Electricians who fit small distribution boards need a three-pole miniature circuit breaker. It switches a three-phase circuit by hand and protects its cables against overload and short circuit. It snaps onto a rail in a row of similar devices, behind a cover plate, and takes its supply from wires or a comb busbar at either end.

One finger must switch all three poles. A fault in any pole must open all three, even if someone holds the handle on. Each pole must show truthfully whether its own contacts are open. An installer must be able to take the breaker off the rail by hand from either end, with the wires in place or not. It works in dry indoor cabinets at up to 40 °C and is replaced, never repaired.

The maker is a switchgear firm with a toolroom, presses, moulding machines, winding, welding and assembly lines. Its suppliers offer machining, castings, forgings, extrusions, springs, fasteners, rubber, sintered parts, heat treatment and plating.

| Target | Limit |
|---|---|
| Yearly volume | 500,000 |
| Rating | 400 V AC, 50 Hz, 16 A; 4 kV impulse |
| Breaking capacity | 10 kA |
| Instant trip | between 48 and 80 A |
| Overload | holds 18.1 A, trips at 23.2 A, each within one hour |
| Open contact gap | at least 4 mm |
| Heat loss | at most 3.5 W a pole |
| Handle torque, three poles | at most 0.4 Nm |
| Life | 20,000 operations |
| Rail | EN 60715, 35 x 7.5 mm, lips 1 mm thick |
| Release push | at most 15 N, no tools |
| Cover plate opening | 46 mm high |
| Width, height | at most 54 and 100 mm |
| Free depth before the rail | 85 mm |
| Mass | at most 400 g |
| Terminals | wire to 35 mm² (7.9 mm across); comb pins 5 x 1.5 mm at 17.8 mm pitch; tightened to 2.5 Nm |
| Touch protection | IP20 |

# The design

**What the brief comes down to**

The comb fixes the pole pitch at 17.8 mm, so three poles are 53.4 mm wide. Each pole must hold a switch, two releases, an arc chamber and two large terminals. There are four cases to design for: 16 A for years, a slow overload, a 10 kA fault, and a finger on the bar during any of them.

**1. Three closed poles, riveted together**

One block with three chambers would save a wall between poles. But the cover plate leaves a nose only 45 mm high, while the terminal rows stand 73.4 mm apart, so the works couldn't go in from the front. I split each pole down its middle instead, so that everything is laid in from the side. Two 1.4 mm walls then part neighbouring poles and leave 15.0 mm inside. The splitter stack takes 14.9 of that. Six brass tube rivets hold the stack of poles, inside bosses whose spigots lap the seam by 6.2 mm.

**2. Arc chamber behind the coil, not below it**

The chamber's plates are 18 mm long. Placed below the magnet they would bring a 90 mm case to 108, over the limit of 100. Side by side they use depth, which we have: the bar sweeps to 74.2 mm before the rail, against 85.

**3. A handle that can't hold the contacts shut**

A rigid linkage from handle to contact is simpler, but a held bar would keep a fault closed. So the handle's 5 mm crank pushes a wire link against a pawl, and the pawl turns the contact's rocker only while a latch props its tail.
- The rocker turns 21 degrees, less up to about 3 of play. The contacts meet at about 15, and the rest winds the contact spring to about 5 N (estimate).
- The open gap is 5.8 mm.
- Switched on, the link stands 25 degrees past dead centre. With an estimated 27 N in each link, the bar is held by 3 x 27 x 5 x sin 25° = 170 Nmm.
- The latch overlaps the tail by 0.6 mm at 8.8 mm radius, so 4 degrees free it.
- The green flag is moulded on the rocker. It hides a red field only when the rocker is open, so a welded contact still shows red.

**4. One pole trips three**

A rigid bar through all latches would make each release turn three of them. Instead, two 2.4 mm pins join neighbouring latches, each in a 4.2 mm fork: 0.9 mm of play at 11 mm radius is 4.7 degrees, more than the 4 needed. A release therefore has to free only its own latch, and the falling rocker drives the others.

**5. A short-circuit release that also strikes the contact**

A hinged armature would only unlatch, and the contacts would wait for the springs. A coil with a plunger does both. Of its 2.6 mm stroke, 0.9 is free; then the push rod's collar turns the latch, and over the last 0.55 its tip lifts the contact by about 1.7 mm, less what play takes. The 8.5 turns should start the core at about 57 A and free the latch near 70 A (estimates).

**6. An overload release set metal on metal**

A bimetal 6 x 0.6 mm carries the current and lifts a pull rod. With 28.5 mm free, 103 K moves its tip by 15e-6 x 103 x 28.5² / 0.6 = 2.1 mm. Its copper support is a hairpin which an M2 screw spreads, so no plastic can creep under the setting.

A bare 2.5 mm² braid, 30 mm free, joins bimetal and moving contact. Its welds stand 8 mm apart when off and about 13 when on, so it makes three quarters of a turn that opens like a coil.

**7. Thirteen plates for the arc**

Thirteen steel plates between two runners make 14 short arcs. At about 25 V each that is 350 V, above the 327 V peak from phase to neutral. Nine plates would give 250 V and fall short. Nylon liners give off cooling gas, which leaves by a duct walled off from the lower terminal.

**8. Terminals whose screws stay put**

A screw that travels with the clamp would stand 4.9 mm proud of the shoulder when open to 8 mm. Here the M5 screw turns in place, its head 3 mm below the surface, and draws a steel cage forward. At 2.5 Nm the clamp force is about 2.5 / (0.2 x 0.005) = 2,500 N. The cage's two laps, 2 mm each, give five turns of thread. A shutter travels with the cage and covers the live ends.

**9. Two sprung hooks on the rail**

One fixed and one sprung hook would release from one end only. Both are sprung, so either serves as the fixed one. Weight, at most 3.9 N, rests on the edge of the 35.4 mm recess, so the springs need only grip: 2.5 N each, behind hooks sloped at 14 degrees. A slide pushed 3.3 mm lifts its catch 2.2 mm and stays in a detent.

**Making 500,000 a year**

- Case halves, handles, bar, slides, trip pins, push rods: PA6-GF30 V0, injection moulded. The case has 0.5 degree draft, R0.6 at main wall roots, and openings on the seam with edges leaning 3 degrees where the mould shuts on itself. The bar needs side cores for its end slots.
- Rocker, latch, coil sleeve: PBT-GF30, moulded. Pawl: PPS-GF40, which creeps little under standing load. Catches: acetal, for sliding. Windows: polycarbonate. Liners, shutters: unfilled PA6. Chute cheeks: a moulded thermoset that doesn't melt.
- Carrier, terminal plates, supports, moving contacts: stamped copper. Yokes, runners, splitters: stamped steel. Bimetals: blanked from bonded strip. Carriers, supports and runners bend at an inside radius of one thickness, yokes at 0.7 mm.
- Cages: stamped, folded, tapped, carbonitrided.
- Steel pins, cores, terminal screws: cold headed. Rivets: cut from brass tube and flared.
- Coils, links, pull rods, springs: wound or bent from wire.
- Contact tips: sintered silver tin oxide, which resists welding to copper.
- Bought: M2 x 6 set screws to ISO 4026, and braid on the reel.

**Putting a pole together**

1. Magnet unit: braze the tip to the carrier, weld the coil to carrier and terminal plate, rivet the fixed core through yoke and carrier. Add push rod, spring, moving core and sleeve, then the lower cage, screw and shutter.
2. Thermal unit: weld the runner and braze the support to the bimetal, then weld the braid to bimetal and moving contact. Add set screw, upper cage, screw and shutter.
3. Stack the splitters between the cheeks and spread their tabs.
4. Press the main pin into the rocker and pin contact and pawl to it; add contact spring, latch and latch spring.
5. Lay liner, chute, magnet unit, opening and handle springs and window in the base, then rocker and thermal unit together.
6. Add handle, link, pull rod, catches and slides. Close the cover with its liner.
7. Calibrate through the upper port. Fit trip pins, put the bar on the middle pole, slide the outer poles into its ends, rivet and test.

**Check against the brief**

- Volume: not costed; every process above is a series process.
- Rating, 4 kV impulse, 40 °C: to be tested.
- 10 kA: to be tested; only a type test can prove it.
- Trip at 48 to 80 A: to be tested; estimated at 64 to 75 A with friction.
- 18.1 and 23.2 A: to be tested after calibration.
- All three poles open with the bar held: to be tested; a falling rocker should free the next latch within 11 of its 18 degrees.
- Indication with a welded contact: to be tested.
- Contact gap: met, 5.8 mm against at least 4.
- Heat loss: to be tested. At 16 A the bimetal takes 1.0 W and the coil 0.7 W; about 2 W in all.
- Handle torque: to be tested; estimated at 0.3 Nm.
- 20,000 operations: to be tested. The braid is the doubt: its inner bend is about 4 mm, and 3 during an overload trip. The strands' bending strain must be worked out for both before release; if it is too high, the braid needs finer strands.
- Rail: met for 1 mm lips. The recess takes 35 mm with 0.4 to spare, and the hooks' slot narrows from 1.3 to 0.8 mm, so it wedges on the lip. The deep rail with 1.5 mm lips doesn't fit.
- Release: no tools, from either end, wired or not, since a pushed slide's window still reaches 29 - 3.3 = 25.7 mm, past the wire mouth's end at 24; estimated at 11 N a slide, to be tested. The three slides of one end are pushed one by one.
- Cover opening: met with the bar up or down; the nose is 45 mm. With a lever that swings evenly up and down, the lowered bar would have only 0.1 mm to the opening's edge, which its play could use up, and the cover plate would have to go on with the breaker switched on. So the lever sits 6 degrees higher on its drum. The lowered bar ends 0.5 mm inside the nose's height, and its play takes about 0.35 of that: 0.17 at post and stop, 0.18 at the tongues. The raised bar stays 0.9 mm below the window.
- Width 53.4 mm, height 90 mm, depth 74.2 mm: met; the limits are 54, 100 and 85.
- Mass: met, 340 g of the 400 allowed.
- Terminals: met for size, 8 mm opening for a 7.9 mm wire; 2.5 Nm to be tested.
- IP20: to be tested. No opening toward live metal exceeds 9 x 8.2 mm, so only the tip of a 12 mm test finger can enter.

design.py (build123d, millimetres) builds the pieces and their assembly, and ends with product, the parts list, where each made piece names the folder of its shop programs. Its other words: bodies: what moves as one, the first standing still; joins: how the copies of a body hold; joints: a tree, each at 0 in the pose drawn; stops: copies that meet at the end of a range; loops: pins that close a linkage; couples: gears, screws, belts and cables; followers: pushed along until they touch; springs: their two ends; order: each copy with the way it comes from, and how far; show: about six seconds of the product at work; stands: false if it is held, hung or bolted down; mounted: what a wall, door or bench holds; limbs: a latch, tab or flap that bends as part of its piece; yearly: how many are made in a year; spec: the ratings, loads, sizes and flows of such a product; tools: tool points with their payload; harnesses: wires and cables with their ends, holds and runs, cut to length. Part 1 of 2:

FILE: design.py
"""Three-pole miniature circuit breaker, B16, 400 V, 10 kA, switched off.

In a pole, X runs forward from the rail, Y up from the rail's middle and Z to the left from the seam.
"""
import math
from contextlib import contextmanager
from functools import cache

from build123d import *


# Case
POLES, PITCH, HEIGHT = 3, 17.8, 90
SIDE, TOP = PITCH / 2, HEIGHT / 2
BACK, SHOULDER, FRONT, NOSE, CORNER_R = -5.5, 44, 63, 22.5, 0.8
RECESS, LEAD_IN = 17.7, 1.2  # DIN foot for hat rail EN 60715, 35 x 7.5
HEEL_X, HEEL_Y = -3, 37
END, END_STEP = 42.7, 38
STEP_X, STEP_Y = 43.4, 27.3
SEAM_Y, SEAM_Z = 28.8, 4.15
POCKET_X, POCKET_Y, POCKET_H = 42.9, 25.7, 3
LABEL_LINES = (4, 9.3)
WINDOW_Y, WINDOW_H, WINDOW_Z = 1.2, 2.7, 0.8
HUMP_R, CHEEK_R, CHEEK_Z, SEAL_ANGLE = 9.5, 8.1, 5.9, 28
LOCK_X, LOCK_Y, LOCK_DEPTH = 66.6, (2.3, 5.7), 1.6
CLIP_SEAT, PEG_SEAT, SEAT_DEPTH, DISC_AT = (61, 19.3), (3.5, -29.6), 2.4, (10.5, 11.5)
NOSE_RIVETS = [(59.7, 12.7), (52, -19)]
RIVETS = [(x, way * y) for x, y in ((3.3, 34.6), (39.3, 29.5)) for way in (1, -1)] + NOSE_RIVETS
RIVET_D, RIVET_WALL, FLARE_D, RIVET_SINK = 2.4, 0.3, 3.4, 0.8

# Inside of the case and fits
WALL, RIB, ROOT_R, DRAFT, SHUT_OFF = 1.4, 1.2, 0.6, 0.5, 3
BOSS_R, SPIGOT_R, SPIGOT_L = 3, 2.1, 6.2
PLAY, SLIDE_PLAY, SEAT_PLAY, SLIP, GRIP, PIN_GRIP = 0.15, 0.2, 0.05, 0.1, 0.08, 0.02
FLOOR, OUTSIDE = SIDE - WALL, FRONT + HUMP_R
SHOULDER_IN, FRONT_IN, NOSE_IN, END_IN = 42.1, 61.7, 21.2, 41.5
PARTITION, DUCT_X, THROAT_X, GUIDES_X, BAFFLE = 30.8, 11.5, 7.7, 12.5, (1.4, 2.5)
BEARING_Z, BASE_BEARING_Z, FUNNEL = 6, 4.5, 0.7
LAP_Y, LAP_Z, LIP_X, LIP_Y, LEDGE = 23.5, 8, 48, -26.3, 0.45
PANE_X, PANE_T, PANE_H, PANE_W, FRAME_X, FRAME_H = 61.65, 1, 4.1, 5.6, 60.3, 6.4
GATE_POCKET_W, GATE_POCKET_DEPTH = 2, 0.6

# Terminals
SCREW_Y, SCREW_HOLE, SCREW_TURNED, CROWN_D = 36.7, 7.3, 20, 7
CROSS, CROSS_W, CROSS_DEPTH, SLOT_DEPTH, FLUTE = 4.4, 1.1, 2, 1, 1.5
MOUTH_W, MOUTH_X, PORT_X = 8, (16, 24), (8.5, 13.5)  # comb terminal: pins to 5 x 1.5, or wire to 35 mm2 (IEC 60228, 7.9 across)
SCREW_D, SCREW_PITCH, SHANK, FLANGE_D, FLANGE_H, HEAD_H = 5, 0.8, 13, 8, 1.6, 2.8  # M5
SERRATION_L, SERRATION_W, SERRATION_H, SERRATIONS_Y = 6, 0.5, 0.2, [SCREW_Y + 2.4 * k for k in (-1, 0, 1)]
PLATE_X, PLATE_T, PLATE_W, PLATE_END, STRIP_W, WIDE = MOUTH_X[1], 1.2, 8, 40.4, 6, 12
CAGE_T, CAGE_R, CAGE_W, CAGE_ENDS, CAGE_TRAVEL = 2, 1, 13, (-4.5, 3.9), MOUTH_X[1] - MOUTH_X[0] - PLAY
SHUTTER_X, SHUTTER_T, SHUTTER_W = 9, 0.7, 10.6
HEAD_STOP = PLATE_X + PLATE_T + SHANK + FLANGE_H + PLAY  # keeps the live head out of a finger's reach

# Rail release
SLIDE_Y, SLIDE_HEAD_W, BRIDGE_W, SLIDE_WINDOW = 42.9, 17.2, 10.4, 29
SLIDE_T, SLIDE_W, WING_W, SLIDE_TRAVEL = 1, 11.6, 15.4, 3.3
WEDGE, WEDGE_BED, WEDGE_Z, DETENT, TAIL_X = 40, 38, 2.8, 0.2, (3.4, 4.5)
CATCH_W, CATCH_TIP, CATCH_REST, CATCH_TOP, CATCH_T, CATCH_LIFT = 12, 15.8, 19, 41.1, 1.25, 2.4
CATCH_NECK, CATCH_HEAD_W, CATCH_TOOTH, LIP_SLOT = 35.3, 11.2, Vector(-0.2, 39.1), (1.3, 0.8)
CATCH_BACK, CATCH_SPRING_AT = BACK + RIB + SEAT_PLAY, (-2.75, 21.5)

# Handle
HANDLE_AT, DRUM_R, DRUM_W, THROW = Vector(60.5, -12.4), 6.6, 8, 90
LEVER_SET = 6  # degrees above an even throw, so that the lowered bar stays within the nose's height
LEVER_OFF = LEVER_SET - THROW / 2
BAR_R, BAR_DEPTH, BAR_T, LEVER_T, HORNS = 9.8, 3.9, 4, 3.2, 9.4
POST_D, POST_END, WEB, LUG_R = 3, 6.5, 2, 7.5
TONGUE_NECK, TONGUE_HEAD = (1.5, 1.6), (2.9, 2.2)  # reach and thickness
CRANK_R, CRANK_ANGLE = 5, 36  # switched on, the link stands 25 degrees past dead centre and holds the bar with 0.2 Nm

# Mechanism
PIVOT, SWING, CONTACT_OPEN = Vector(45.5, 4), 21, 12.5
PIN_D, MAIN_PIN_L, PIN_SHANK, PIN_HEAD_D, PIN_HEAD_H = 2, 16, 6, 3.2, 3.4
ROCKER_Z, LATCH_Z, CONTACT_T = (0.9, 2.9), (-3, -1.2), 1.5
HUB_R, PEG_R, ANCHOR_R, PADDLE_R = 2.2, 1.1, 1.5, 1.7
PAWL_ARM, PAWL_TAIL, PAWL_SLACK = 3.2, 6.6, 15  # switched off, the tail stands clear, so that the latch drops in
HOOK_R, HOOK_ANGLE, HOOK_BITE, HOOK_BACK = 8.8, -28, 0.6, 2
FLAG_R, FLAG_EDGE, FLAG_SPAN = (13.6, 14.5), -20, 16.5
RED_R, RED_EDGE, RED_SPAN = (12.6, 13.4), -39, 31
TRIP, TRIP_R, TRIP_ANGLE, TRIP_PIN_D, TRIP_PIN_L = 10.5, 11, 68, 2.4, 16.7
FORK_GAP = 4.2  # a release frees its own latch within this play; the falling rocker then drives the neighbours' latches
LINK_D, LINK_Z, WIRE_BEND = 1.4, -6.2, 2
PULL_D, PULL_Z, PULL_L, GROOVE_Z = 1, -5.5, 24.5, 3.5
TRIP_SEAT, CONTACT_BACK, CONTACT_GIVE, SPRING_HOOK = -2, 2, 15, 4.8

# Magnetic release: it picks up at 57 A and frees the latch at about 70 A
COIL_AT, COIL_R, COIL_WIRE, COIL_PITCH, COIL_TURNS, COIL_LEAD = Vector(33, -15.4), 5.15, 1.6, 1.7, 8.5, 7.8
LEAD_X = PLATE_X + PLATE_T + COIL_WIRE
COIL_REACH, COIL_BEND = COIL_AT.X - LEAD_X + COIL_WIRE / 2, 1.5 * COIL_WIRE
YOKE_T, YOKE_R, YOKE_TOP, YOKE_BOTTOM, YOKE_X, YOKE_CORNER = 1.2, 0.7, -6, -24.8, (27.3, 41), 2.5
FIXED_D, FIXED_L, NECK_D, CORE_BORE, STAKE_D, STAKE_H = 6.6, 5, 4, 2, 5, 0.5
CORE_D, CORE_L, CUP_D, CUP_DEPTH, SOCKET_DEPTH, STROKE = 6.4, 11.6, 3, 3.6, 7, 2.6
ROD_D, ROD_L, ROD_TIP_D, ROD_COLLAR_D, ROD_COLLAR = 1.8, 22.8, 1.4, 6, (17.5, 18.5)
SLEEVE_D, SLEEVE_END, SLEEVE_DEPTH = 8.5, 1, FIXED_L + STROKE + CORE_L
NECK_HOLE, SLEEVE_HOLE = NECK_D + SLIP, SLEEVE_D + SLIDE_PLAY
CARRIER_T, CARRIER_LEG, TIP_AT, TIP_SIZE = 1, 1.2, (23, 2), (4, 0.8, 4)

# Thermal release
BIMETAL_X, BIMETAL_Y, BIMETAL_T, BIMETAL_LAP, BIMETAL_BOW, BIMETAL_SAG = (4.1, 35.5), 22.6, 0.6, 2.9, 5, 0.4
SUPPORT_Y, SUPPORT_BACK, SUPPORT_SEATS, FINGER_L, FINGER_RISE = 28, 2.3, ((12.5, 14), (21, 22.5)), 4.5, 8
SET_X, SET_D, SET_L, SET_POINT, SET_KEY, KEY_WAY, COLLAR_H = 10, 2, 6, 1.5, 0.9, 1.5, 0.9
SPREAD = 1.5  # degrees by which the set screw holds the support's hairpin open, so that it sets both ways

# Braid from moving contact to bimetal: three quarters of a turn, which the closing contact draws open like a spring's coil
BRAID = "2.5 mm2 bare thin-strand flex braid, copper-orange"
BRAID_D, BRAID_L = 2.5, 30  # free between the pads, within 0.5
PAD_T, PAD_SEAT = 1, 4.4  # each end is compacted to a pad, 4 long and 3 wide, with a flared run-out
ARM_WELD, ARM_SKEW = Vector(-13, CONTACT_BACK - PAD_T / 2), 60
STRIP_WELD, STRIP_SKEW = Vector(28.5, BIMETAL_Y - BIMETAL_T - BRAID_D / 2, -0.5), -30

# Arc chamber
SPLITTERS, SPLITTER_T, SPLITTER_PITCH, SPLITTER_L, SPLITTER_W = 13, 0.8, 1.5, 18, 12
SPLITTER_X = [(k - SPLITTERS // 2) * SPLITTER_PITCH for k in range(SPLITTERS)]
CHUTE_AT, CHEEK_SIZE, TAB_L, TAB_Y, TAB_HEAD = Vector(13.1, -15), (21.2, SPLITTER_L, 1.2), 2.4, (-6, 2), (3, 0.25)
CHUTE_END = CHUTE_AT.Y - SPLITTER_L / 2 - SLIDE_PLAY
RUNNER_T, RUNNERS_X, HORN_X = 0.8, (1.9, 24.3), 19
LINER, LINER_Z, LINER_T, LINER_PEGS = [(3, -5), (24, -5), (24, 14), (17, 14), (3, 2)], 3.3, 1.5, [(8, -1), (20, 7)]

# Springs
CORE_SPRING = dict(wire=0.25, outer=2.7, active_coils=9, free_length=10.5, fitted_length=CUP_DEPTH + STROKE)
CATCH_SPRING = dict(wire=0.35, outer=2.7, active_coils=13, free_length=12.2, fitted_length=9)
TORSION = {  # wire, mean radius, whole turns, pitch, preload in degrees
    "handle": (0.45, 2.4, 5, -0.55, 70), "opening": (1.1, 3, 2, -1.2, 10),
    "contact": (0.9, 2.25, 2, 1, 18), "latch": (0.4, 2.6, 3, 0.5, 30)}

CUT, LOW = Mode.SUBTRACT, (Align.CENTER, Align.CENTER, Align.MIN)
PLAN = Plane((0, 0, 0), x_dir=(1, 0, 0), z_dir=(0, 1, 0))


def polar(radius, angle):
    return Vector(radius, 0).rotate(Axis.Z, angle)


def bearing(way):
    return math.degrees(math.atan2(way.Y, way.X))


def wedge(lift):
    """The point of the slide's ramp that lifts the catch so far."""
    return CATCH_TOOTH + (lift / math.tan(math.radians(WEDGE)), lift)


# Places about the main pin and the handle's post
PAWL_AT, PAWL_REST = polar(HOOK_R, HOOK_ANGLE) + polar(PAWL_TAIL, HOOK_ANGLE + 90), HOOK_ANGLE - 90 + PAWL_SLACK
CONTACT_AT, STOP_AT, ANCHOR_AT = polar(7, 139), polar(9, 100), polar(9, -70)
LATCH_PEG_AT = polar(4, HOOK_ANGLE - TRIP) + polar(HOOK_BACK + PEG_R, HOOK_ANGLE - TRIP - 90)  # also ends the latch's turn
PADDLE_AT, TRIP_AT = polar(12, 182), polar(TRIP_R, TRIP_ANGLE)
PULL_END = PIVOT + PADDLE_AT + (0, PULL_L)
CRANK_AT, DRUM_PEG_AT, CASE_PEG_AT = polar(CRANK_R, CRANK_ANGLE), polar(5, -90), polar(9.5, 180)
LINK_END = PIVOT + PAWL_AT + polar(PAWL_ARM, PAWL_REST)
LINK_WAY = LINK_END - HANDLE_AT - CRANK_AT
CONTACT_STOP = (STOP_AT - CONTACT_AT).rotate(Axis.Z, CONTACT_OPEN)
ROCKER_EDGE = polar(FLAG_R[0], FLAG_EDGE).Y
HOOK_WIRE_R = TORSION["contact"][0] / 2
PEGS = {  # centre and radius of what a spring's first and second leg press on
    "handle": ((CASE_PEG_AT, PEG_R), (DRUM_PEG_AT, PEG_R)),
    "opening": ((ANCHOR_AT, ANCHOR_R), (CONTACT_AT, HUB_R)),
    "contact": ((Vector(-7, CONTACT_BACK + HOOK_WIRE_R), -HOOK_WIRE_R), (CONTACT_STOP, ANCHOR_R - 0.02)),
    "latch": ((TRIP_AT, HUB_R), (LATCH_PEG_AT, PEG_R - 0.04))}

# Centre lines of bent strips and wires
CAGE_BACK, CAGE_FRONT = MOUTH_X[0] - CAGE_T / 2, PLATE_X + PLATE_T + PLAY + CAGE_T / 2
CAGE_SIDE, CAGE_LAP = (CAGE_W - CAGE_T) / 2, CAGE_FRONT + CAGE_T + SEAT_PLAY
CAGE_LINE = [(CAGE_FRONT, 3.5), (CAGE_FRONT, -CAGE_SIDE), (CAGE_BACK, -CAGE_SIDE), (CAGE_BACK, CAGE_SIDE),
             (CAGE_LAP, CAGE_SIDE), (CAGE_LAP, -CAGE_SIDE)]
YOKE_LINE = [(YOKE_X[0], YOKE_TOP - YOKE_T / 2), (YOKE_X[1] - YOKE_T / 2, YOKE_TOP - YOKE_T / 2),
             (YOKE_X[1] - YOKE_T / 2, YOKE_BOTTOM + YOKE_T / 2), (YOKE_X[0], YOKE_BOTTOM + YOKE_T / 2)]
CARRIER_X, CARRIER_FOOT, CARRIER_SEAT = LEAD_X + CARRIER_T / 2, YOKE_TOP + CARRIER_T / 2, TIP_AT[1] - CARRIER_T / 2
CARRIER_LINE = [(COIL_AT.X + 4.5, CARRIER_FOOT), (CARRIER_X, CARRIER_FOOT), (CARRIER_X, CARRIER_SEAT), (HORN_X, CARRIER_SEAT),
                (HORN_X, -2), (RUNNERS_X[1], -5.5), (RUNNERS_X[1], -22)]
LAP_END = Vector(BIMETAL_X[0] + BIMETAL_LAP, BIMETAL_Y + PLATE_T / 2)
SUPPORT_LINE = [(PLATE_X + PLATE_T / 2, PLATE_END), (PLATE_X + PLATE_T / 2, SUPPORT_Y), (SUPPORT_BACK, SUPPORT_Y),
                (SUPPORT_BACK, LAP_END.Y), LAP_END, LAP_END + polar(FINGER_L, FINGER_RISE)]
SET_Y = BIMETAL_Y + PLATE_T + (SET_X + SET_POINT / 2 - LAP_END.X) * math.tan(math.radians(FINGER_RISE))
RUNNER_Y, RUNNER_END = BIMETAL_Y - BIMETAL_T - RUNNER_T / 2, -25.6
RUNNER_LINE = [(BIMETAL_X[0], RUNNER_Y), (LAP_END.X, RUNNER_Y), (HORN_X, 16), (HORN_X, 11.5), (RUNNERS_X[0], -2), (RUNNERS_X[0], RUNNER_END)]
LINK_LINE = [(0, 0, -0.5), (0, 0, LINK_Z), (LINK_WAY.length, 0, LINK_Z), (LINK_WAY.length, 0, -0.5)]
PULL_LINE = [(0, 0, LATCH_Z[1]), (0, 0, PULL_Z), (0, PULL_L, PULL_Z), (0, PULL_L, -PULL_Z)]

# Half sections of headed pieces
PIN_L = PIN_SHANK + PIN_HEAD_H
PIN_PROFILE = [(0, 0), (PIN_D / 2 - 0.2, 0), (PIN_D / 2, 0.3), (PIN_D / 2, PIN_SHANK), (PIN_HEAD_D / 2, PIN_SHANK),
               (PIN_HEAD_D / 2, PIN_L - 0.3), (PIN_HEAD_D / 2 - 0.3, PIN_L), (0, PIN_L)]
SOCKET_R = (ROD_D - GRIP) / 2
CORE_PROFILE = [(0, -CORE_L), (CORE_D / 2 - 0.3, -CORE_L), (CORE_D / 2, 0.3 - CORE_L), (CORE_D / 2, 0), (CUP_D / 2, 0),
                (CUP_D / 2, -CUP_DEPTH), (SOCKET_R, -CUP_DEPTH), (SOCKET_R, -SOCKET_DEPTH), (0, -SOCKET_DEPTH)]


@contextmanager
def layer(start, end, mode=Mode.ADD, taper=DRAFT, plane=Plane.XY):
    """A sketch at start, extruded to end; it narrows on the way by the draft."""
    with BuildSketch(plane.offset(start), mode=Mode.PRIVATE) as outline:
        yield outline
    way = plane.z_dir * (end - start)
    solids = [Solid.extrude(face, way) for face in outline.sketch.faces()]
    if taper:
        root = Plane(plane.offset(start).origin, z_dir=way)
        solids = [s.draft(s.faces() - s.faces().filter_by(plane), root, taper) for s in solids]
    add(solids, mode=mode)


def span(x0, y0, x1, y1, mode=Mode.ADD):
    with Locations(((x0 + x1) / 2, (y0 + y1) / 2)):
        Rectangle(abs(x1 - x0), abs(y1 - y0), mode=mode)


def discs(radius, *centres, mode=Mode.ADD):
    with Locations(*centres):
        Circle(radius, mode=mode)


def shape(*corners, radius=0, mode=Mode.ADD):
    with BuildLine(mode=Mode.PRIVATE) as rim:
        FilletPolyline(*corners, radius=radius, close=True) if radius else Polyline(*corners, close=True)
    make_face(rim.edges(), mode=mode)


def sector(radii, start, size, centre=(0, 0)):
    with BuildLine(mode=Mode.PRIVATE) as rim:
        inner, outer = (CenterArc(centre, r, start, size) for r in radii)
        Line(inner @ 0, outer @ 0)
        Line(inner @ 1, outer @ 1)
    make_face(rim.edges())


def band(line, thickness, radius=None):
    """The edge view of a bent strip; the inside radius is one thickness unless given."""
    with BuildLine(mode=Mode.PRIVATE) as centre:
        FilletPolyline(*line, radius=(radius or thickness) + thickness / 2)
    trace(centre.line, thickness)


def both_ends():
    mirror(about=Plane.XZ)


def turned(profile):
    with BuildSketch(Plane.XZ, mode=Mode.PRIVATE) as half:
        shape(*profile)
    revolve(half.sketch, Axis.Z)


def wire(path, diameter):
    with BuildPart() as part:
        with BuildSketch(Plane(path @ 0, z_dir=path % 0)):
            Circle(diameter / 2)
        sweep(path=path, is_frenet=True)
    return part.part


def winding(radius, pitch, start, angle, z=0):
    """Turns about Z whose ends run out level."""
    steps = round(angle / 30)
    points = [polar(radius, start + angle * k / steps) + (0, 0, z + pitch * angle / 360 * k / steps) for k in range(steps + 1)]
    return Spline(*points, tangents=[polar(1, start + 90), polar(1, start + angle + 90)], tangent_scalars=[1, 1])


def label_lines(mode=Mode.ADD):
    with Locations(*[(FRONT, y) for y in LABEL_LINES]):
        Rectangle(0.4, 0.3, mode=mode)


def accessory_seats(wall=0):
    """Where the clip and the peg of an auxiliary switch go in."""
    with Locations(CLIP_SEAT):
        RectangleRounded(1.8 + 2 * wall, 3.8 + 2 * wall, 0.6)
    discs(1.7 + wall, PEG_SEAT)


@cache
def case_body(base):
    """The outside of a case half, with all that is sunk into its side."""
    with BuildPart() as body:
        with layer(0, SIDE) as side:
            shape((0, 0), (0, RECESS), (BACK + LEAD_IN, RECESS), (BACK, RECESS + LEAD_IN), (BACK, HEEL_Y), (HEEL_X, TOP), (END_STEP, TOP),
                  (END_STEP, END), (SHOULDER, END), (SHOULDER, STEP_Y), (STEP_X, STEP_Y), (STEP_X, NOSE), (FRONT, NOSE), (FRONT, 0))
            fillet([v for v in side.vertices() if v.Y > END + 1 or v.X > SHOULDER + 1 and v.Y > 1], CORNER_R)
            both_ends()
            discs(HUMP_R, HANDLE_AT)
            fillet(side.vertices().sort_by_distance((FRONT, HANDLE_AT.Y + HUMP_R))[0], CORNER_R)
        chamfer(body.edges().group_by(Axis.Z)[-1], 0.2)
        with layer(LOCK_X, OUTSIDE, CUT, 0, Plane.YZ):  # notches for a handle lock
            with Locations((HANDLE_AT.Y + polar(CHEEK_R, LEVER_SET).Y, SIDE)), GridLocations(sum(LOCK_Y), 0, 2, 1):
                RectangleRounded(LOCK_Y[1] - LOCK_Y[0], 2 * LOCK_DEPTH, 0.5)
        with layer(SIDE, SIDE - RIVET_SINK, CUT):
            span(POCKET_X, NOSE + 1, OUTSIDE, STEP_Y - 0.5)
            both_ends()
            discs(FLARE_D / 2 + 0.2, *RIVETS)
        with layer(SIDE, SIDE - 0.5, CUT):
            discs(3.5, DISC_AT)
        with layer(SIDE, SIDE - SEAT_DEPTH, CUT):
            accessory_seats()
        with layer(SHOULDER, POCKET_X, CUT, 0, Plane.YZ):  # notch beside one screw
            with Locations((-SCREW_Y if base else SCREW_Y, SIDE)):
                SlotOverall(3.4, 2.2, rotation=90)
        with layer(0, FLOOR, CUT, 0):
            label_lines()
    return body.part


def room():
    """The inside of the case at the seam, less the walls that reach up to it"""
    shape((WALL, 0), (WALL, PARTITION), (TAIL_X[1], RIVETS[0][1]), (TAIL_X[1], WEDGE_BED), (SLIDE_PLAY, WEDGE_BED), (SLIDE_PLAY, CATCH_REST),
          (BACK + RIB, CATCH_REST), (BACK + RIB, HEEL_Y + 0.5), (HEEL_X + 0.9, TOP - RIB), (THROAT_X, TOP - RIB), (THROAT_X, END_IN),
          (HEAD_STOP, END_IN), (HEAD_STOP, PARTITION), (SHOULDER_IN, SEAM_Y), (SHOULDER_IN, NOSE_IN), (FRONT_IN, NOSE_IN), (FRONT_IN, 0))
    span(DUCT_X, PARTITION, SHOULDER, PARTITION + RIB, CUT)
    span(HEAD_STOP + RIB, PARTITION + RIB, SHOULDER - RIB, END_IN)
    for y in (CATCH_SPRING_AT[1] + CATCH_SPRING["fitted_length"], WEDGE_BED - RIB):  # the catch's spring seat and rear guide
        span(BACK, y, -CATCH_T - SLIP, y + RIB, CUT)
    both_ends()
    discs(BOSS_R, *RIVETS, mode=CUT)
    span(WALL / 2, PARTITION, DUCT_X + RIB, PARTITION + RIB, CUT)
    blade, pocket = SLIDE_PLAY - SCREW_Y - CAGE_ENDS[1], SHUTTER_X - SLIDE_PLAY  # the wall between gas duct and lower terminal
    shape((DUCT_X, -PARTITION), (DUCT_X, blade + RIB), (THROAT_X, blade + RIB), (THROAT_X, -END), (pocket, -END), (pocket, blade),
          (DUCT_X + RIB, blade), (DUCT_X + RIB, -PARTITION), mode=CUT)
    span(WALL / 2, CHUTE_END, CHUTE_AT.X + SPLITTER_X[0], RUNNER_END - 2, CUT)  # runner's end and terminal plate lie out of the gas
    span(CHUTE_AT.X + SPLITTER_X[-1], CHUTE_END, PLATE_X - SEAT_PLAY, -PARTITION - RIB, CUT)
    x, gap = COIL_AT.X, SLEEVE_D / 2 + PLAY
    for x0, x1, y in [(LEAD_X + 0.3, x - gap, YOKE_BOTTOM),  # ribs under yoke, sleeve, bimetal and support
                      (x - CUP_D / 2, x + CUP_D / 2, YOKE_TOP - YOKE_T - SLEEVE_DEPTH - SLEEVE_END),
                      (PLATE_X - 10, PLATE_X, BIMETAL_Y - BIMETAL_T - BIMETAL_SAG),
                      *[(*seat, SUPPORT_Y - PLATE_T / 2) for seat in SUPPORT_SEATS]]:
        span(x0, y - SEAT_PLAY, x1, y - SEAT_PLAY - RIB, CUT)
    for x0, x1 in SUPPORT_SEATS:
        span(x0, SUPPORT_Y + PLATE_T / 2 + SEAT_PLAY, x1, PARTITION + RIB, CUT)
    span(x + gap, YOKE_BOTTOM - SEAT_PLAY, SHOULDER, -PARTITION, CUT)
    foot = YOKE_TOP + CARRIER_T + SEAT_PLAY
    span(x + STAKE_D / 2 + 2, foot, SHOULDER_IN, foot + RIB, CUT)
    span(YOKE_X[1] + SEAT_PLAY, foot - 5, SHOULDER_IN, foot + RIB, CUT)


def nose_wall():
    """The base's wall and rivet bosses run on over the seam round the nose; the wall frames the window."""
    frame = (FRAME_X, WINDOW_Y - FRAME_H / 2, FRONT_IN + 0.5, WINDOW_Y + FRAME_H / 2)
    with layer(0, -SEAM_Z) as wall:
        shape((FRONT, 0), (FRONT, NOSE), (STEP_X, NOSE), (STEP_X, SEAM_Y), (SHOULDER_IN, SEAM_Y),
              (SHOULDER_IN, NOSE_IN), (FRONT_IN, NOSE_IN), (FRONT_IN, 0))
        fillet(wall.vertices().sort_by_distance((FRONT, NOSE))[0], CORNER_R)
        both_ends()
        span(*frame)
        discs(BOSS_R, *NOSE_RIVETS)
        label_lines(CUT)
    with layer(0, FLOOR, taper=-DRAFT):
        span(*frame)
    with layer(-SEAM_Z, WINDOW_Z, CUT):
        span(FRAME_X - 1, WINDOW_Y - WINDOW_H / 2, OUTSIDE, WINDOW_Y + WINDOW_H / 2)
    with layer(-SEAM_Z, PANE_W - SEAM_Z + SEAT_PLAY, CUT), Locations((PANE_X, WINDOW_Y)):
        Rectangle(PANE_T + PLAY, PANE_H + PLAY)
    with layer(0, SEAM_Z, CUT, 0):  # pockets in the shoulders
        span(POCKET_X, POCKET_Y - POCKET_H / 2, OUTSIDE, POCKET_Y + POCKET_H / 2)
        both_ends()


def seam_laps(base):
    """The base laps into the cover behind the arc runner and before the yoke, for 6.3 of creepage"""
    if base:
        with layer(0, -LAP_Z):
            span(0, -RECESS, WALL, RECESS)
            span(SLIDE_PLAY, -LAP_Y, WALL, LAP_Y)
        with layer(0, -CATCH_W / 2):  # the ledges that the rail catches rest on
            span(0, 0, WALL / 2, CATCH_REST)
            span(-LEDGE, RECESS, 0, CATCH_REST)
            both_ends()
        for end, into_wall in ((-SEAM_Z, 0.3), (SEAT_PLAY - FLOOR, 0)):
            with layer(FLOOR, end):
                span(YOKE_X[1], LIP_Y, SHOULDER_IN + into_wall, RIB - NOSE_IN)
                span(YOKE_X[1], -NOSE_IN - into_wall, LIP_X, RIB - NOSE_IN)
    else:
        with layer(0, LAP_Z + SLIP, CUT):
            span(-SEAT_PLAY, -LAP_Y - SLIP, WALL + PLAY, LAP_Y + SLIP)
        with layer(0, FLOOR, CUT):  # the floor runs out flat under the laps
            span(YOKE_X[1] - SLIP, LIP_Y, SHOULDER_IN, -NOSE_IN)
            span(YOKE_X[1] - SLIP, -NOSE_IN, LIP_X + SLIDE_PLAY, RIB - NOSE_IN)
            span(WALL, -LAP_Y - SLIP, WALL + RIB, LAP_Y + SLIP)


@cache
def wall_gaps(base):
    """Gaps in the outer wall. Their edges lean, since the mould's halves shut on each other there"""
    lip, catch = SLIDE_Y + SLIDE_T / 2, CATCH_W / 2 + SLIDE_PLAY
    ledge = -LEDGE - catch * math.tan(math.radians(SHUT_OFF))
    with BuildPart() as gaps:
        for depth, *corners in [
                (MOUTH_W / 2, PORT_X[0], lip, END_STEP, TOP + 1),  # over the slide
                (BRIDGE_W / 2 + SLIDE_PLAY, PORT_X[1] - SLIDE_TRAVEL - PLAY, lip, MOUTH_X[0], TOP + 1),  # for its bridge
                (WING_W / 2 + SLIDE_PLAY, END_STEP - 0.5, END + SEAT_PLAY, END_STEP, SLIDE_Y + SLIDE_T + SLIP),  # its groove's mouth
                (SEAM_Z, (STEP_X + SHOULDER) / 2, STEP_Y if base else 0, OUTSIDE, SEAM_Y + SEAT_PLAY),  # the shoulder's step
                (catch, BACK - 1, RECESS - 1, ledge if base else SLIDE_PLAY, RECESS + 2)]:  # for the rail catch
            with layer(depth, 0, taper=-SHUT_OFF):
                span(*corners)
                both_ends()
        with layer(MOUTH_W / 2, 0, taper=-SHUT_OFF):  # the gas duct's vent
            span(TAIL_X[1], -lip, PORT_X[1], -TOP - 1)
        if not base:
            with layer(LAP_Z + SLIP, 0, taper=-SHUT_OFF):  # for the base's rear wall
                span(-SEAT_PLAY, -RECESS - 2, WALL / 2, RECESS + 2)
    return gaps.part


def screw_holes():
    discs(SCREW_HOLE / 2, (SCREW_Y, 0), (-SCREW_Y, 0))
    with Locations((END, 0), (-END, 0)):
        Rectangle(0.7, 0.7, rotation=45)


def openings(base):
    y = HANDLE_AT.Y
    with layer(0, SEAM_Z, CUT):
        span(STEP_X, STEP_Y - 1, OUTSIDE, SEAM_Y)
        both_ends()
    with layer(-SEAM_Z, SEAM_Z, CUT):  # for the handle, with bevelled lips
        discs(DRUM_R + 0.3, HANDLE_AT)
        lip = [(FRONT - 0.8, DRUM_R - 0.1), (FRONT + 0.2, DRUM_R + 1.3), (FRONT + 0.2, HUMP_R), (OUTSIDE, HUMP_R)]
        shape(*[(x, y + dy) for x, dy in lip], *[(x, y - dy) for x, dy in reversed(lip)])
    with layer(0, CHEEK_Z, CUT):  # lower cheeks beside the drum, grooved for a seal
        span(FRONT, y - HUMP_R - 1, OUTSIDE, y + HUMP_R + 1)
        discs(CHEEK_R, HANDLE_AT, mode=CUT)
        discs(0.6, *[HANDLE_AT + polar(CHEEK_R, LEVER_SET + way * SEAL_ANGLE) for way in (1, -1)])
    groove, pushed = SLIDE_Y + SLIDE_T + PLAY, SLIDE_TRAVEL + SLIDE_PLAY
    for width, *corners in [
            (MOUTH_W + SLIDE_PLAY, MOUTH_X[0], END_IN - 1, MOUTH_X[1], END + 1),  # the mouth ends at the plate, against fingers
            (SLIDE_W + 2 * SLIDE_PLAY, TAIL_X[0] - pushed, END, END_STEP + 1, groove),
            (WING_W + 2 * SLIDE_PLAY, END_STEP - pushed, END, END_STEP + 1, groove),
            (PLATE_W + 2 * SLIDE_PLAY, PLATE_X - SEAT_PLAY, PARTITION - 1, PLATE_X + PLATE_T + SEAT_PLAY, PLATE_END)]:
        with layer(0, width / 2, CUT):
            span(*corners)
            both_ends()
    with layer(0, MOUTH_W / 2, CUT):
        span(TAIL_X[1], END_IN - 1, PORT_X[1], END + 1)  # port for the calibration key
    with layer(HEAD_STOP - 0.2, SHOULDER + 1, CUT, 0, Plane.YZ):
        screw_holes()
    add(wall_gaps(base), mode=CUT)


def seats_and_ribs(base):
    pane_end = PANE_W - SEAM_Z if base else SEAM_Z
    with layer(pane_end, pane_end + GATE_POCKET_DEPTH, CUT), Locations((PANE_X, WINDOW_Y)):  # for the pane's gate, either way round
        Rectangle(PANE_T, GATE_POCKET_W)
    with layer(0, STRIP_W / 2 + 0.1, CUT), Locations((RUNNERS_X[0], RUNNER_END + 0.7)):  # the runner's slot
        Rectangle(RUNNER_T + 2 * PLAY, 3)
    with layer(0, KEY_WAY / 2, CUT), Locations((SET_X, PARTITION + RIB)):  # the key comes in by the upper port, cage shut
        Rectangle(KEY_WAY, 3 * RIB)
    with layer(FLOOR, 0):  # baffle: base and cover shut the gaps between the splitters in turn
        with Locations(*[(CHUTE_AT.X + x + SPLITTER_PITCH / 2, CHUTE_END) for x in SPLITTER_X[1 + base:-2:2]]):
            Rectangle(*BAFFLE, align=(Align.CENTER, Align.MAX))
    with layer(FLOOR, SLIDE_W / 2 + SLIDE_PLAY):  # with the slide's tail, this keeps the gas from the rail
        span(TAIL_X[0] - SLIP, WEDGE_BED - 1, TAIL_X[1] - SLIP, TOP - RIB / 2)
        both_ends()
    guides = [(CAGE_W / 2 + PLAY, GUIDES_X, HEAD_STOP + 0.3, SCREW_Y + dy) for dy in (-3.2, 2)]
    guides += [(SHUTTER_W / 2 + PLAY, GUIDES_X, END_STEP + 1, SCREW_Y + CAGE_ENDS[1] + PLAY)]
    guides += [(CATCH_W / 2 + SLIDE_PLAY, BACK + RIB / 2, WALL / 2, y) for y in (CATCH_REST + 1.5, HEEL_Y - 3)]
    guides += [(CATCH_SPRING["outer"] / 2 + PLAY, BACK + RIB / 2, -CATCH_T - 2 * PLAY, y) for y in (25.5, 28)]
    for z, x0, x1, y in guides:
        with layer(FLOOR, z):
            span(x0, y, x1, y + 1)
            both_ends()
    with layer(FLOOR, WIDE / 2 + SEAT_PLAY):  # the yoke's bed
        for x in (YOKE_X[0] + YOKE_CORNER, YOKE_X[1] - 3):
            span(x, YOKE_BOTTOM - 0.5, x + 1, YOKE_TOP + CARRIER_T + 0.5)
    with layer(FLOOR, 4):
        span(YOKE_X[1] - 2.8, COIL_AT.Y - 5, YOKE_X[1] - YOKE_T - SEAT_PLAY, COIL_AT.Y + 5)
        span(PLATE_X - 1, YOKE_BOTTOM - SEAT_PLAY - RIB, PLATE_X + 1, YOKE_BOTTOM)
    with layer(FLOOR, SPLITTER_W / 2 - 0.4), Locations(CHUTE_AT):  # the chute's pocket
        with GridLocations(0, CHEEK_SIZE[1] + RIB, 1, 2):
            Rectangle(14, 1)
        with Locations(((CHEEK_SIZE[0] + RIB) / 2, 0)):
            Rectangle(1, 10)
    with layer(FLOOR, LINER_Z + LINER_T):
        discs(ANCHOR_R, *LINER_PEGS)
    with layer(LINER_Z + LINER_T, LINER_Z, taper=0):
        discs((PIN_D + GRIP) / 2, *LINER_PEGS)


def bearings(base):
    with layer(0, LINK_D / 2 + SLIDE_PLAY - LINK_Z, CUT):  # room in the hump for link and spring
        discs(DRUM_R - 0.4, HANDLE_AT)
        if not base:
            with Locations(LINK_END - LINK_WAY / 2):
                Rectangle(LINK_WAY.length, LINK_D + 0.6, rotation=bearing(LINK_WAY))
    bore, top = (PIN_D + PLAY) / 2, BASE_BEARING_Z if base else BEARING_Z
    with layer(FLOOR, top):
        discs(HUB_R, PIVOT)
    with layer(top, MAIN_PIN_L / 2 + 2 * SEAT_PLAY, CUT, 0):
        discs(bore, PIVOT)
    with layer(FLOOR, (WEB if base else DRUM_W) / 2 + PLAY):
        discs(POST_D / 2 + (0.5 if base else RIB), HANDLE_AT)
    rod = PULL_D / 2 + SLIDE_PLAY
    if base:
        with layer(WEB / 2 + PLAY, -POST_END):
            discs(POST_D / 2, HANDLE_AT)
        with layer(FLOOR, BEARING_Z - 1):  # both springs' fixed legs lie in the open, and are lifted over these pegs last
            discs(ANCHOR_R, PIVOT + ANCHOR_AT)
        with layer(FLOOR, GROOVE_Z):
            discs(PEG_R, HANDLE_AT + CASE_PEG_AT)
            span(PULL_END.X - rod - 1, BIMETAL_Y - 1, PULL_END.X + rod + 1, PARTITION + RIB / 2)
        with layer(GROOVE_Z, SLIDE_PLAY - PULL_Z, CUT):  # groove for the pull rod's hook
            span(PULL_END.X - rod, BIMETAL_Y - 2, PULL_END.X + rod, PARTITION + SLIDE_PLAY)
        with layer(FLOOR, ROCKER_Z[0]), Locations(PIVOT + (8.5, ROCKER_EDGE - 3)):  # the rocker's open stop
            SlotOverall(6, 2, rotation=90)
    else:
        with layer(DRUM_W / 2, POST_END + SLIDE_PLAY, CUT):
            discs((POST_D + SEAT_PLAY) / 2, HANDLE_AT)
        with Locations(PIVOT + (0, 0, top)):  # finds the main pin as the cover goes on
            Cone(bore + FUNNEL, bore - SLIP, FUNNEL, align=LOW, mode=CUT)
        with layer(FLOOR, rod - PULL_Z):  # keeps the pull rod in
            span(PULL_END.X - 0.3, PIVOT.Y, PULL_END.X + 1.2, NOSE_IN)
        with layer(FLOOR, 2):  # backs the terminal plate against the driver's push
            span(PLATE_X + PLATE_T + SEAT_PLAY, YOKE_BOTTOM - RIB / 2, LEAD_X - 0.3, -PARTITION - RIB / 2)


def sockets():
    """The spigot by the handle locates the cover, the furthest keeps it from turning in a slot, and the others have room"""
    far, *others, near = map(Vector, RIVETS)
    discs(SPIGOT_R + SEAT_PLAY, near)
    with Locations(far):
        SlotOverall(2 * (SPIGOT_R + SLIDE_PLAY), 2 * (SPIGOT_R + SEAT_PLAY), rotation=bearing(far - near))
    discs(SPIGOT_R + PLAY, *others)


@cache
def case_hollow():
    """The room, rounded where its walls meet the floor"""
    with BuildPart() as hollow:
        with layer(0, FLOOR):
            room()
        roots = [edge for floor in hollow.faces().group_by(Axis.Z)[-1] for edge in floor.outer_wire().edges()]
        fillet([edge for edge in roots if abs(edge.center().Y + END_IN) > ROOT_R], ROOT_R)  # a shutter's guide fills that corner
    return hollow.part


@cache
def case_half(base):
    """Base or cover, both drawn on the +Z side of the seam."""
    with BuildPart() as half:
        add(case_body(base))
        add(case_hollow(), mode=CUT)
        with layer(FLOOR, FLOOR - SEAT_DEPTH):
            accessory_seats(wall=0.8)
        with layer(SIDE, SIDE - SEAT_DEPTH, CUT):
            accessory_seats()
        if base:
            nose_wall()
        else:
            with layer(0, SEAM_Z, CUT):
                span(SHOULDER_IN - 0.1, -SEAM_Y - SEAT_PLAY, OUTSIDE, SEAM_Y + SEAT_PLAY)
        openings(base)
        seats_and_ribs(base)
        seam_laps(base)
        bearings(base)
        with layer(0, -SPIGOT_L) if base else layer(0, SPIGOT_L, CUT):  # spigots locate the cover and insulate the rivets
            discs(SPIGOT_R, *RIVETS) if base else sockets()
        with layer(SIDE, -SIDE, CUT, -DRAFT):
            discs(RIVET_D / 2 + SEAT_PLAY, *RIVETS)
    return half.part


def make_base(slotted=True, base=True):
    with BuildPart() as half:
        add(case_half(base))
        if slotted:
            with layer(FLOOR, SIDE, CUT):  # way for the trip pin
                sector((TRIP_R - 1.5, TRIP_R + 1.5), TRIP_ANGLE - TRIP - 7, SWING + TRIP + 17, PIVOT)
        if not base:
            mirror(about=Plane.XY, mode=Mode.REPLACE)
    return half.part


def make_end_base():
    return make_base(slotted=False)


def make_cover():
    return make_base(base=False)


def make_end_cover():
    return make_base(slotted=False, base=False)


def make_rivet():
    grip, bore = POLES * SIDE - RIVET_SINK, RIVET_D / 2 - RIVET_WALL
    with BuildPart() as rivet:
        turned([(bore, 0), (RIVET_D / 2, 0), (RIVET_D / 2, grip), (FLARE_D / 2, grip),
                (FLARE_D / 2, grip + RIVET_WALL), (bore, grip + RIVET_WALL)])
        fillet(rivet.edges().filter_by(GeomType.CIRCLE).group_by(Axis.Z)[-1], 0.25)
        mirror(about=Plane.XY)
    return rivet.part


def make_window():
    with BuildPart() as pane:
        Box(PANE_T, PANE_H, PANE_W, align=LOW)
    return pane.part


def tongue(play=0):
    """The T section by which a handle holds the bar"""
    (neck, neck_t), (head, head_t) = TONGUE_NECK, TONGUE_HEAD
    span(0, -neck_t / 2 - play, neck, neck_t / 2 + play)
    span(neck - play, -head_t / 2 - play, head + play, head_t / 2 + play)


def make_handle():
    with BuildPart() as handle:
        for way in (1, -1):
            with layer(0, way * DRUM_W / 2) as side:
                Circle(DRUM_R)
                with Locations(polar(BAR_R / 2, LEVER_OFF)):
                    Rectangle(BAR_R, LEVER_T, rotation=LEVER_OFF)
                fillet([v for v in side.vertices() if abs(Vector(v).length - DRUM_R) < 0.01 and v.Y < -1], 1.5)
                with Locations(Rot(Z=LEVER_OFF) * Pos(BAR_R, 0)):
                    tongue()
            with layer(way * DRUM_W / 2, way * WEB / 2, CUT):  # cored from both sides
                Circle(DRUM_R - RIB)
                if way > 0:
                    discs(PEG_R, DRUM_PEG_AT, mode=CUT)
                else:
                    Circle(3.1, mode=CUT)
                    discs(HUB_R, CRANK_AT, mode=CUT)
        with layer(0, 3):  # lugs that stop it at off and on
            wall = FRONT_IN - HANDLE_AT.X
            span(wall - 2.4, 6, wall, LUG_R)
            with Locations(Rot(Z=-THROW)):
                span(wall - 2.4, -6, wall, -LUG_R)
        with layer(WEB / 2, -DRUM_W / 2, CUT):
            Circle((POST_D + SLIDE_PLAY) / 2)
        with layer(-DRUM_W / 2, 0, CUT, 0):
            discs((LINK_D + PLAY) / 2, CRANK_AT)
    return handle.part


def make_handle_bar():
    with BuildPart() as bar:
        with layer(0, BAR_DEPTH, taper=1):
            Rectangle(BAR_T, POLES * PITCH)
        fillet(bar.edges().group_by(Axis.Z)[-1].filter_by(Axis.Y), 1.3)
        chamfer([e for f in bar.faces().sort_by(Axis.Y)[::len(bar.faces()) - 1] for e in f.edges() if e.center().Z > 0.1], 0.4)
        with layer(0, 1.2):  # a pad over each handle, and a horn over each cheek
            with Locations((BAR_T / 2 + 0.2, 0)), GridLocations(0, PITCH, 1, POLES):
                Trapezoid(6, 1, 45, rotation=-90)
                with GridLocations(0, HORNS, 1, 2):
                    Rectangle(0.6, 1.2)
        with layer(0, TONGUE_HEAD[0] + SLIP, CUT, 0):  # the middle handle's socket
            Rectangle(TONGUE_HEAD[1] + 2 * SLIP, DRUM_W + 2 * SLIP)
        for way in (1, -1):  # the outer handles enter from the ends, so the riveted poles hold it captive
            with layer(way * (PITCH - DRUM_W / 2 - PLAY), way * POLES * SIDE, CUT, 0, Plane.ZX):
                tongue(SLIP)
        with layer(0, BAR_DEPTH / 3, CUT):  # coring
            with GridLocations(0, PITCH, 1, POLES - 1):
                SlotOverall(PITCH / 2, RIB, rotation=90)
    return bar.part


def make_link():
    return wire(FilletPolyline(*LINK_LINE, radius=WIRE_BEND * LINK_D).wire(), LINK_D)


def make_pull_rod():
    return wire(FilletPolyline(*PULL_LINE, radius=WIRE_BEND * PULL_D).wire(), PULL_D)


def make_rocker():
    """Carries pawl and contact."""
    face, back = ROCKER_Z
    with BuildPart() as rocker:
        with layer(face, back, taper=0) as plate:
            shape((-3, -3), LATCH_PEG_AT + (-1, -1.4), LATCH_PEG_AT + (1, -1.4), (5, ROCKER_EDGE), polar(FLAG_R[0], FLAG_EDGE),
                  polar(FLAG_R[0] + 0.5, FLAG_EDGE + FLAG_SPAN / 2), polar(FLAG_R[0], FLAG_EDGE + FLAG_SPAN),
                  PAWL_AT + (2.3, 0.6), PAWL_AT + (1.3, 2.3), STOP_AT + (1.4, 1.9), STOP_AT + (-0.6, 1.6),
                  CONTACT_AT + (-1, 2.6), CONTACT_AT + (-2.6, 1.2), CONTACT_AT + (-2.6, -1.2))
            fillet(plate.vertices().sort_by_distance(STOP_AT)[0], ANCHOR_R)  # this corner swings toward the braid
            sector(FLAG_R, FLAG_EDGE, FLAG_SPAN)
        with layer(face, -SEAM_Z):
            sector(FLAG_R, FLAG_EDGE, FLAG_SPAN)
        with layer(face, LATCH_Z[0]):
            discs(ANCHOR_R, STOP_AT)
        with layer(face, LATCH_Z[0] - 2):
            discs(PEG_R, LATCH_PEG_AT)
        with layer(face, LATCH_Z[1] + PLAY):
            discs(HUB_R, (0, 0), PAWL_AT)
        with layer(back, BASE_BEARING_Z - PLAY):
            Circle(HUB_R)
        with layer(back, BEARING_Z - PLAY):
            discs(HUB_R, CONTACT_AT)
        with layer(-FLOOR, FLOOR, CUT, 0):
            discs((PIN_D - PIN_GRIP) / 2, (0, 0), PAWL_AT, CONTACT_AT)
    return rocker.part


def make_pawl():  # the link bears close to its pivot, so its tail carries a sixth of the load
    with BuildPart() as pawl:
        with layer(*LATCH_Z, taper=0):
            Circle(HUB_R)
            shape((0, -2), (PAWL_ARM + 0.8, -1.6), (PAWL_TAIL - 1.4, 0), (PAWL_TAIL, 0), (PAWL_TAIL - 0.7, 1.3), (0, 2))
            Circle((PIN_D + PLAY) / 2, mode=CUT)
            discs((LINK_D + PLAY) / 2, (PAWL_ARM, 0), mode=CUT)
    return pawl.part


def make_latch():
    """Its step props the pawl's tail in line with the main pin; the freed tail runs clear over its arm"""
    back, face = LATCH_Z
    inner, outer = TRIP_R - 1.5, TRIP_R + 1.5
    with BuildPart() as latch:
        with layer(face, back, taper=0):
            Circle(HUB_R + 0.4)
            with Locations(Rot(Z=HOOK_ANGLE)):
                span(0, -HOOK_BACK, HOOK_R, HOOK_BITE)
                span(0, -HOOK_BACK, sum(RED_R) / 2, -0.3)
            shape((0, 0.6), (-8, 0.2), PADDLE_AT + (0, 1), PADDLE_AT + (0, -1.5), (-8, -2.4), (0, -2.4))
            discs(PADDLE_R, PADDLE_AT)
            with Locations(Rot(Z=TRIP_ANGLE)):
                span(0, -1.4, TRIP_R, 1.4)
                span(inner, -FORK_GAP / 2 - RIB, outer, FORK_GAP / 2 + RIB)
            discs(HUB_R, TRIP_AT)
        with layer(face, ROCKER_Z[0] - 0.2, taper=0):  # a fork for the neighbour's trip pin
            with Locations(Rot(Z=TRIP_ANGLE)):
                for way in (1, -1):
                    span(inner, way * FORK_GAP / 2, outer, way * (FORK_GAP / 2 + RIB))
        with layer(ROCKER_Z[0] - 0.2, -SEAM_Z, taper=0):
            sector(RED_R, RED_EDGE, RED_SPAN)  # red fills the window unless an open rocker's flag hides it
            sector((RED_R[0], FLAG_R[1]), FLAG_EDGE - 5, 5)  # the rocker drives the latch by this lug
        with layer(back, PLAY - BEARING_Z):
            discs(HUB_R, (0, 0), TRIP_AT)
        with layer(-BEARING_Z, TRIP_SEAT, CUT, 0):
            discs((TRIP_PIN_D + SLIP) / 2, TRIP_AT)
        with layer(-BEARING_Z, BEARING_Z, CUT, 0):
            Circle((PIN_D + PLAY) / 2)
            discs((PULL_D + PLAY) / 2, PADDLE_AT)
    return latch.part


def make_trip_pin():  # shut in between two latches; with all its play, it frees the next within 11 degrees of the rocker's fall
    with BuildPart() as pin:
        Cylinder(TRIP_PIN_D / 2, TRIP_PIN_L, align=LOW)
        chamfer(pin.edges().filter_by(GeomType.CIRCLE), 0.2)
    return pin.part


def make_main_pin():  # knurled where it sits in the rocker
    with BuildPart() as pin:
        Cylinder(PIN_D / 2, MAIN_PIN_L, align=LOW)
        chamfer(pin.edges().filter_by(GeomType.CIRCLE), 0.2)
    return pin.part


def make_pivot_pin():  # its long head is a spring's arbor
    with BuildPart() as pin:
        turned(PIN_PROFILE)
    return pin.part

def make_moving_contact():  # the braid's pad is welded into a seat across its back, away from the arc
    tail = bearing(CONTACT_STOP) - math.degrees(math.asin(ANCHOR_R / CONTACT_STOP.length))
    front, rear, floor = ARM_WELD.X + PAD_SEAT / 2, ARM_WELD.X - PAD_SEAT / 2, CONTACT_BACK - PAD_T
    seat = [(front + PAD_T, CONTACT_BACK), (front, floor), (rear, floor), (rear - PAD_T, CONTACT_BACK)]
    with BuildPart() as arm:
        with layer(-CONTACT_T / 2, CONTACT_T / 2, taper=0):
            shape((-19.8, CONTACT_BACK), (-17.4, -3.2), (-16, -3.5), (-14.6, -3.2), (-12, -2.6), (-6, -3.3), (2.2, -3.3), polar(7, tail - 24),
                  polar(7, tail), (3.1 / math.tan(math.radians(tail)), 3.1), (-2.5, 3.1), (-4.5, CONTACT_BACK), *seat, radius=0.8)
            Circle((PIN_D + PLAY) / 2, mode=CUT)
    return arm.part


def legs(name):
    """A torsion spring's first leg, the angle at which its turns start, their angle, and its second leg."""
    diameter, radius, turns = TORSION[name][:3]
    (a, a_r), (b, b_r) = PEGS[name]
    lean_a, lean_b = (math.acos((radius + diameter / 2 + r) / peg.length) for peg, r in ((a, a_r), (b, b_r)))
    start, end = bearing(a) + math.degrees(lean_a), bearing(b) - math.degrees(lean_b)
    first = a.length * math.sin(lean_a) + (0 if name == "contact" else 1)
    return first, start, 360 * turns + (end - start) % 360, b.length * math.sin(lean_b) + 1


def spring_line(name):
    diameter, radius, _, pitch, _ = TORSION[name]
    first, start, angle, second = legs(name)
    with BuildLine() as line:
        turns = winding(radius, pitch, start, angle)
        tip = turns @ 0 - (turns % 0) * first
        if name == "contact":  # hooked over the contact's back
            FilletPolyline(tip + (0, 0, SPRING_HOOK), tip, turns @ 0, radius=WIRE_BEND * diameter)
        else:
            Line(tip, turns @ 0)
        Line(turns @ 1, turns @ 1 + (turns % 1) * second)
    return line.wire()


def make_torsion_spring(name):
    return wire(spring_line(name), TORSION[name][0])


def make_coil_spring(sizes):
    with BuildPart() as spring:
        Cylinder(sizes["outer"] / 2, sizes["fitted_length"], align=LOW)
        Hole(sizes["outer"] / 2 - sizes["wire"])
    return spring.part


def make_coil():  # enamelled wire with bare leads
    with BuildLine() as line:
        turns = winding(COIL_R, COIL_PITCH, -90, 360 * COIL_TURNS, -COIL_PITCH * COIL_TURNS / 2)
        for end, way in ((turns @ 0, -1), (turns @ 1, 1)):
            FilletPolyline(end, end + (-COIL_REACH, 0, 0), end + (-COIL_REACH, 0, way * COIL_LEAD), radius=COIL_BEND)
    return wire(line.wire(), COIL_WIRE)


def make_yoke():
    with BuildPart() as yoke:
        with layer(-WIDE / 2, WIDE / 2, taper=0):
            band(YOKE_LINE, YOKE_T, YOKE_R)
        chamfer(yoke.edges().filter_by(Axis.Y).group_by(Axis.X)[0], YOKE_CORNER)  # clear of the coil's leads
        for y, diameter in ((YOKE_TOP, NECK_HOLE), (YOKE_BOTTOM, SLEEVE_HOLE)):
            with Locations((COIL_AT.X, y)):
                Cylinder(diameter / 2, 3 * YOKE_T, rotation=(90, 0, 0), mode=CUT)
    return yoke.part


def make_contact_carrier():  # runs on as the front arc runner
    with BuildPart() as carrier:
        with layer(-WIDE / 2, WIDE / 2, taper=0):
            band(CARRIER_LINE, CARRIER_T)
        for way in (1, -1):
            with layer(way * STRIP_W / 2, way * WIDE, CUT, 0):
                span(0, 0, LEAD_X - CARRIER_T - CARRIER_LEG, TOP)
                span(0, 0, LEAD_X - CARRIER_T, -TOP)
        with Locations((COIL_AT.X, YOKE_TOP)):
            Cylinder(NECK_HOLE / 2, 3 * CARRIER_T, rotation=(90, 0, 0), mode=CUT)
    return carrier.part


def make_contact_tip():
    with BuildPart() as tip:
        Box(*TIP_SIZE, align=(Align.CENTER, Align.MIN, Align.CENTER))
        fillet(tip.edges().filter_by(Axis.Y), 0.5)
    return tip.part


def fixed_core_profile(staked=True):
    bore, neck, grip = CORE_BORE / 2, NECK_D / 2, YOKE_T + CARRIER_T
    tail = STAKE_H * (STAKE_D**2 - CORE_BORE**2) / (NECK_D**2 - CORE_BORE**2)
    head = [(neck, grip), (STAKE_D / 2, grip), (STAKE_D / 2, grip + STAKE_H)] if staked else [(neck, grip + tail)]
    return [(bore, -FIXED_L), (FIXED_D / 2 - 0.2, -FIXED_L), (FIXED_D / 2, 0.5 - FIXED_L), (FIXED_D / 2, 0), (neck, 0), *head, (bore, head[-1][1])]


def make_fixed_core(staked=True):
    with BuildPart() as core:
        turned(fixed_core_profile(staked))
    return core.part


def make_moving_core():
    with BuildPart() as core:
        turned(CORE_PROFILE)
    return core.part


def make_push_rod():  # an insulator: its collar turns the latch, then its tip strikes the contact open
    r, rim, (under, over) = ROD_D / 2, ROD_COLLAR_D / 2, ROD_COLLAR
    with BuildPart() as rod:
        turned([(0, 0), (r - 0.2, 0), (r, 0.3), (r, under), (rim, under), (rim, over), (r, over), (ROD_TIP_D / 2, ROD_L), (0, ROD_L)])
    return rod.part


def make_coil_sleeve():  # shut in between the yoke and a rib of the case
    with BuildPart() as sleeve:
        with layer(0, -SLEEVE_DEPTH - SLEEVE_END):
            Circle(SLEEVE_D / 2)
        with layer(0, -SLEEVE_DEPTH, CUT):
            Circle(FIXED_D / 2 + PLAY)
    return sleeve.part


def serrations(end):
    """Grooves coined across a terminal plate bite the wire; its edges meet the shut cage's corners, so no strand escapes"""
    with layer(PLATE_X, PLATE_X + SERRATION_H, CUT, 0, Plane.YZ), Locations(*[(end * y, 0) for y in SERRATIONS_Y]):
        Rectangle(SERRATION_W, SERRATION_L)
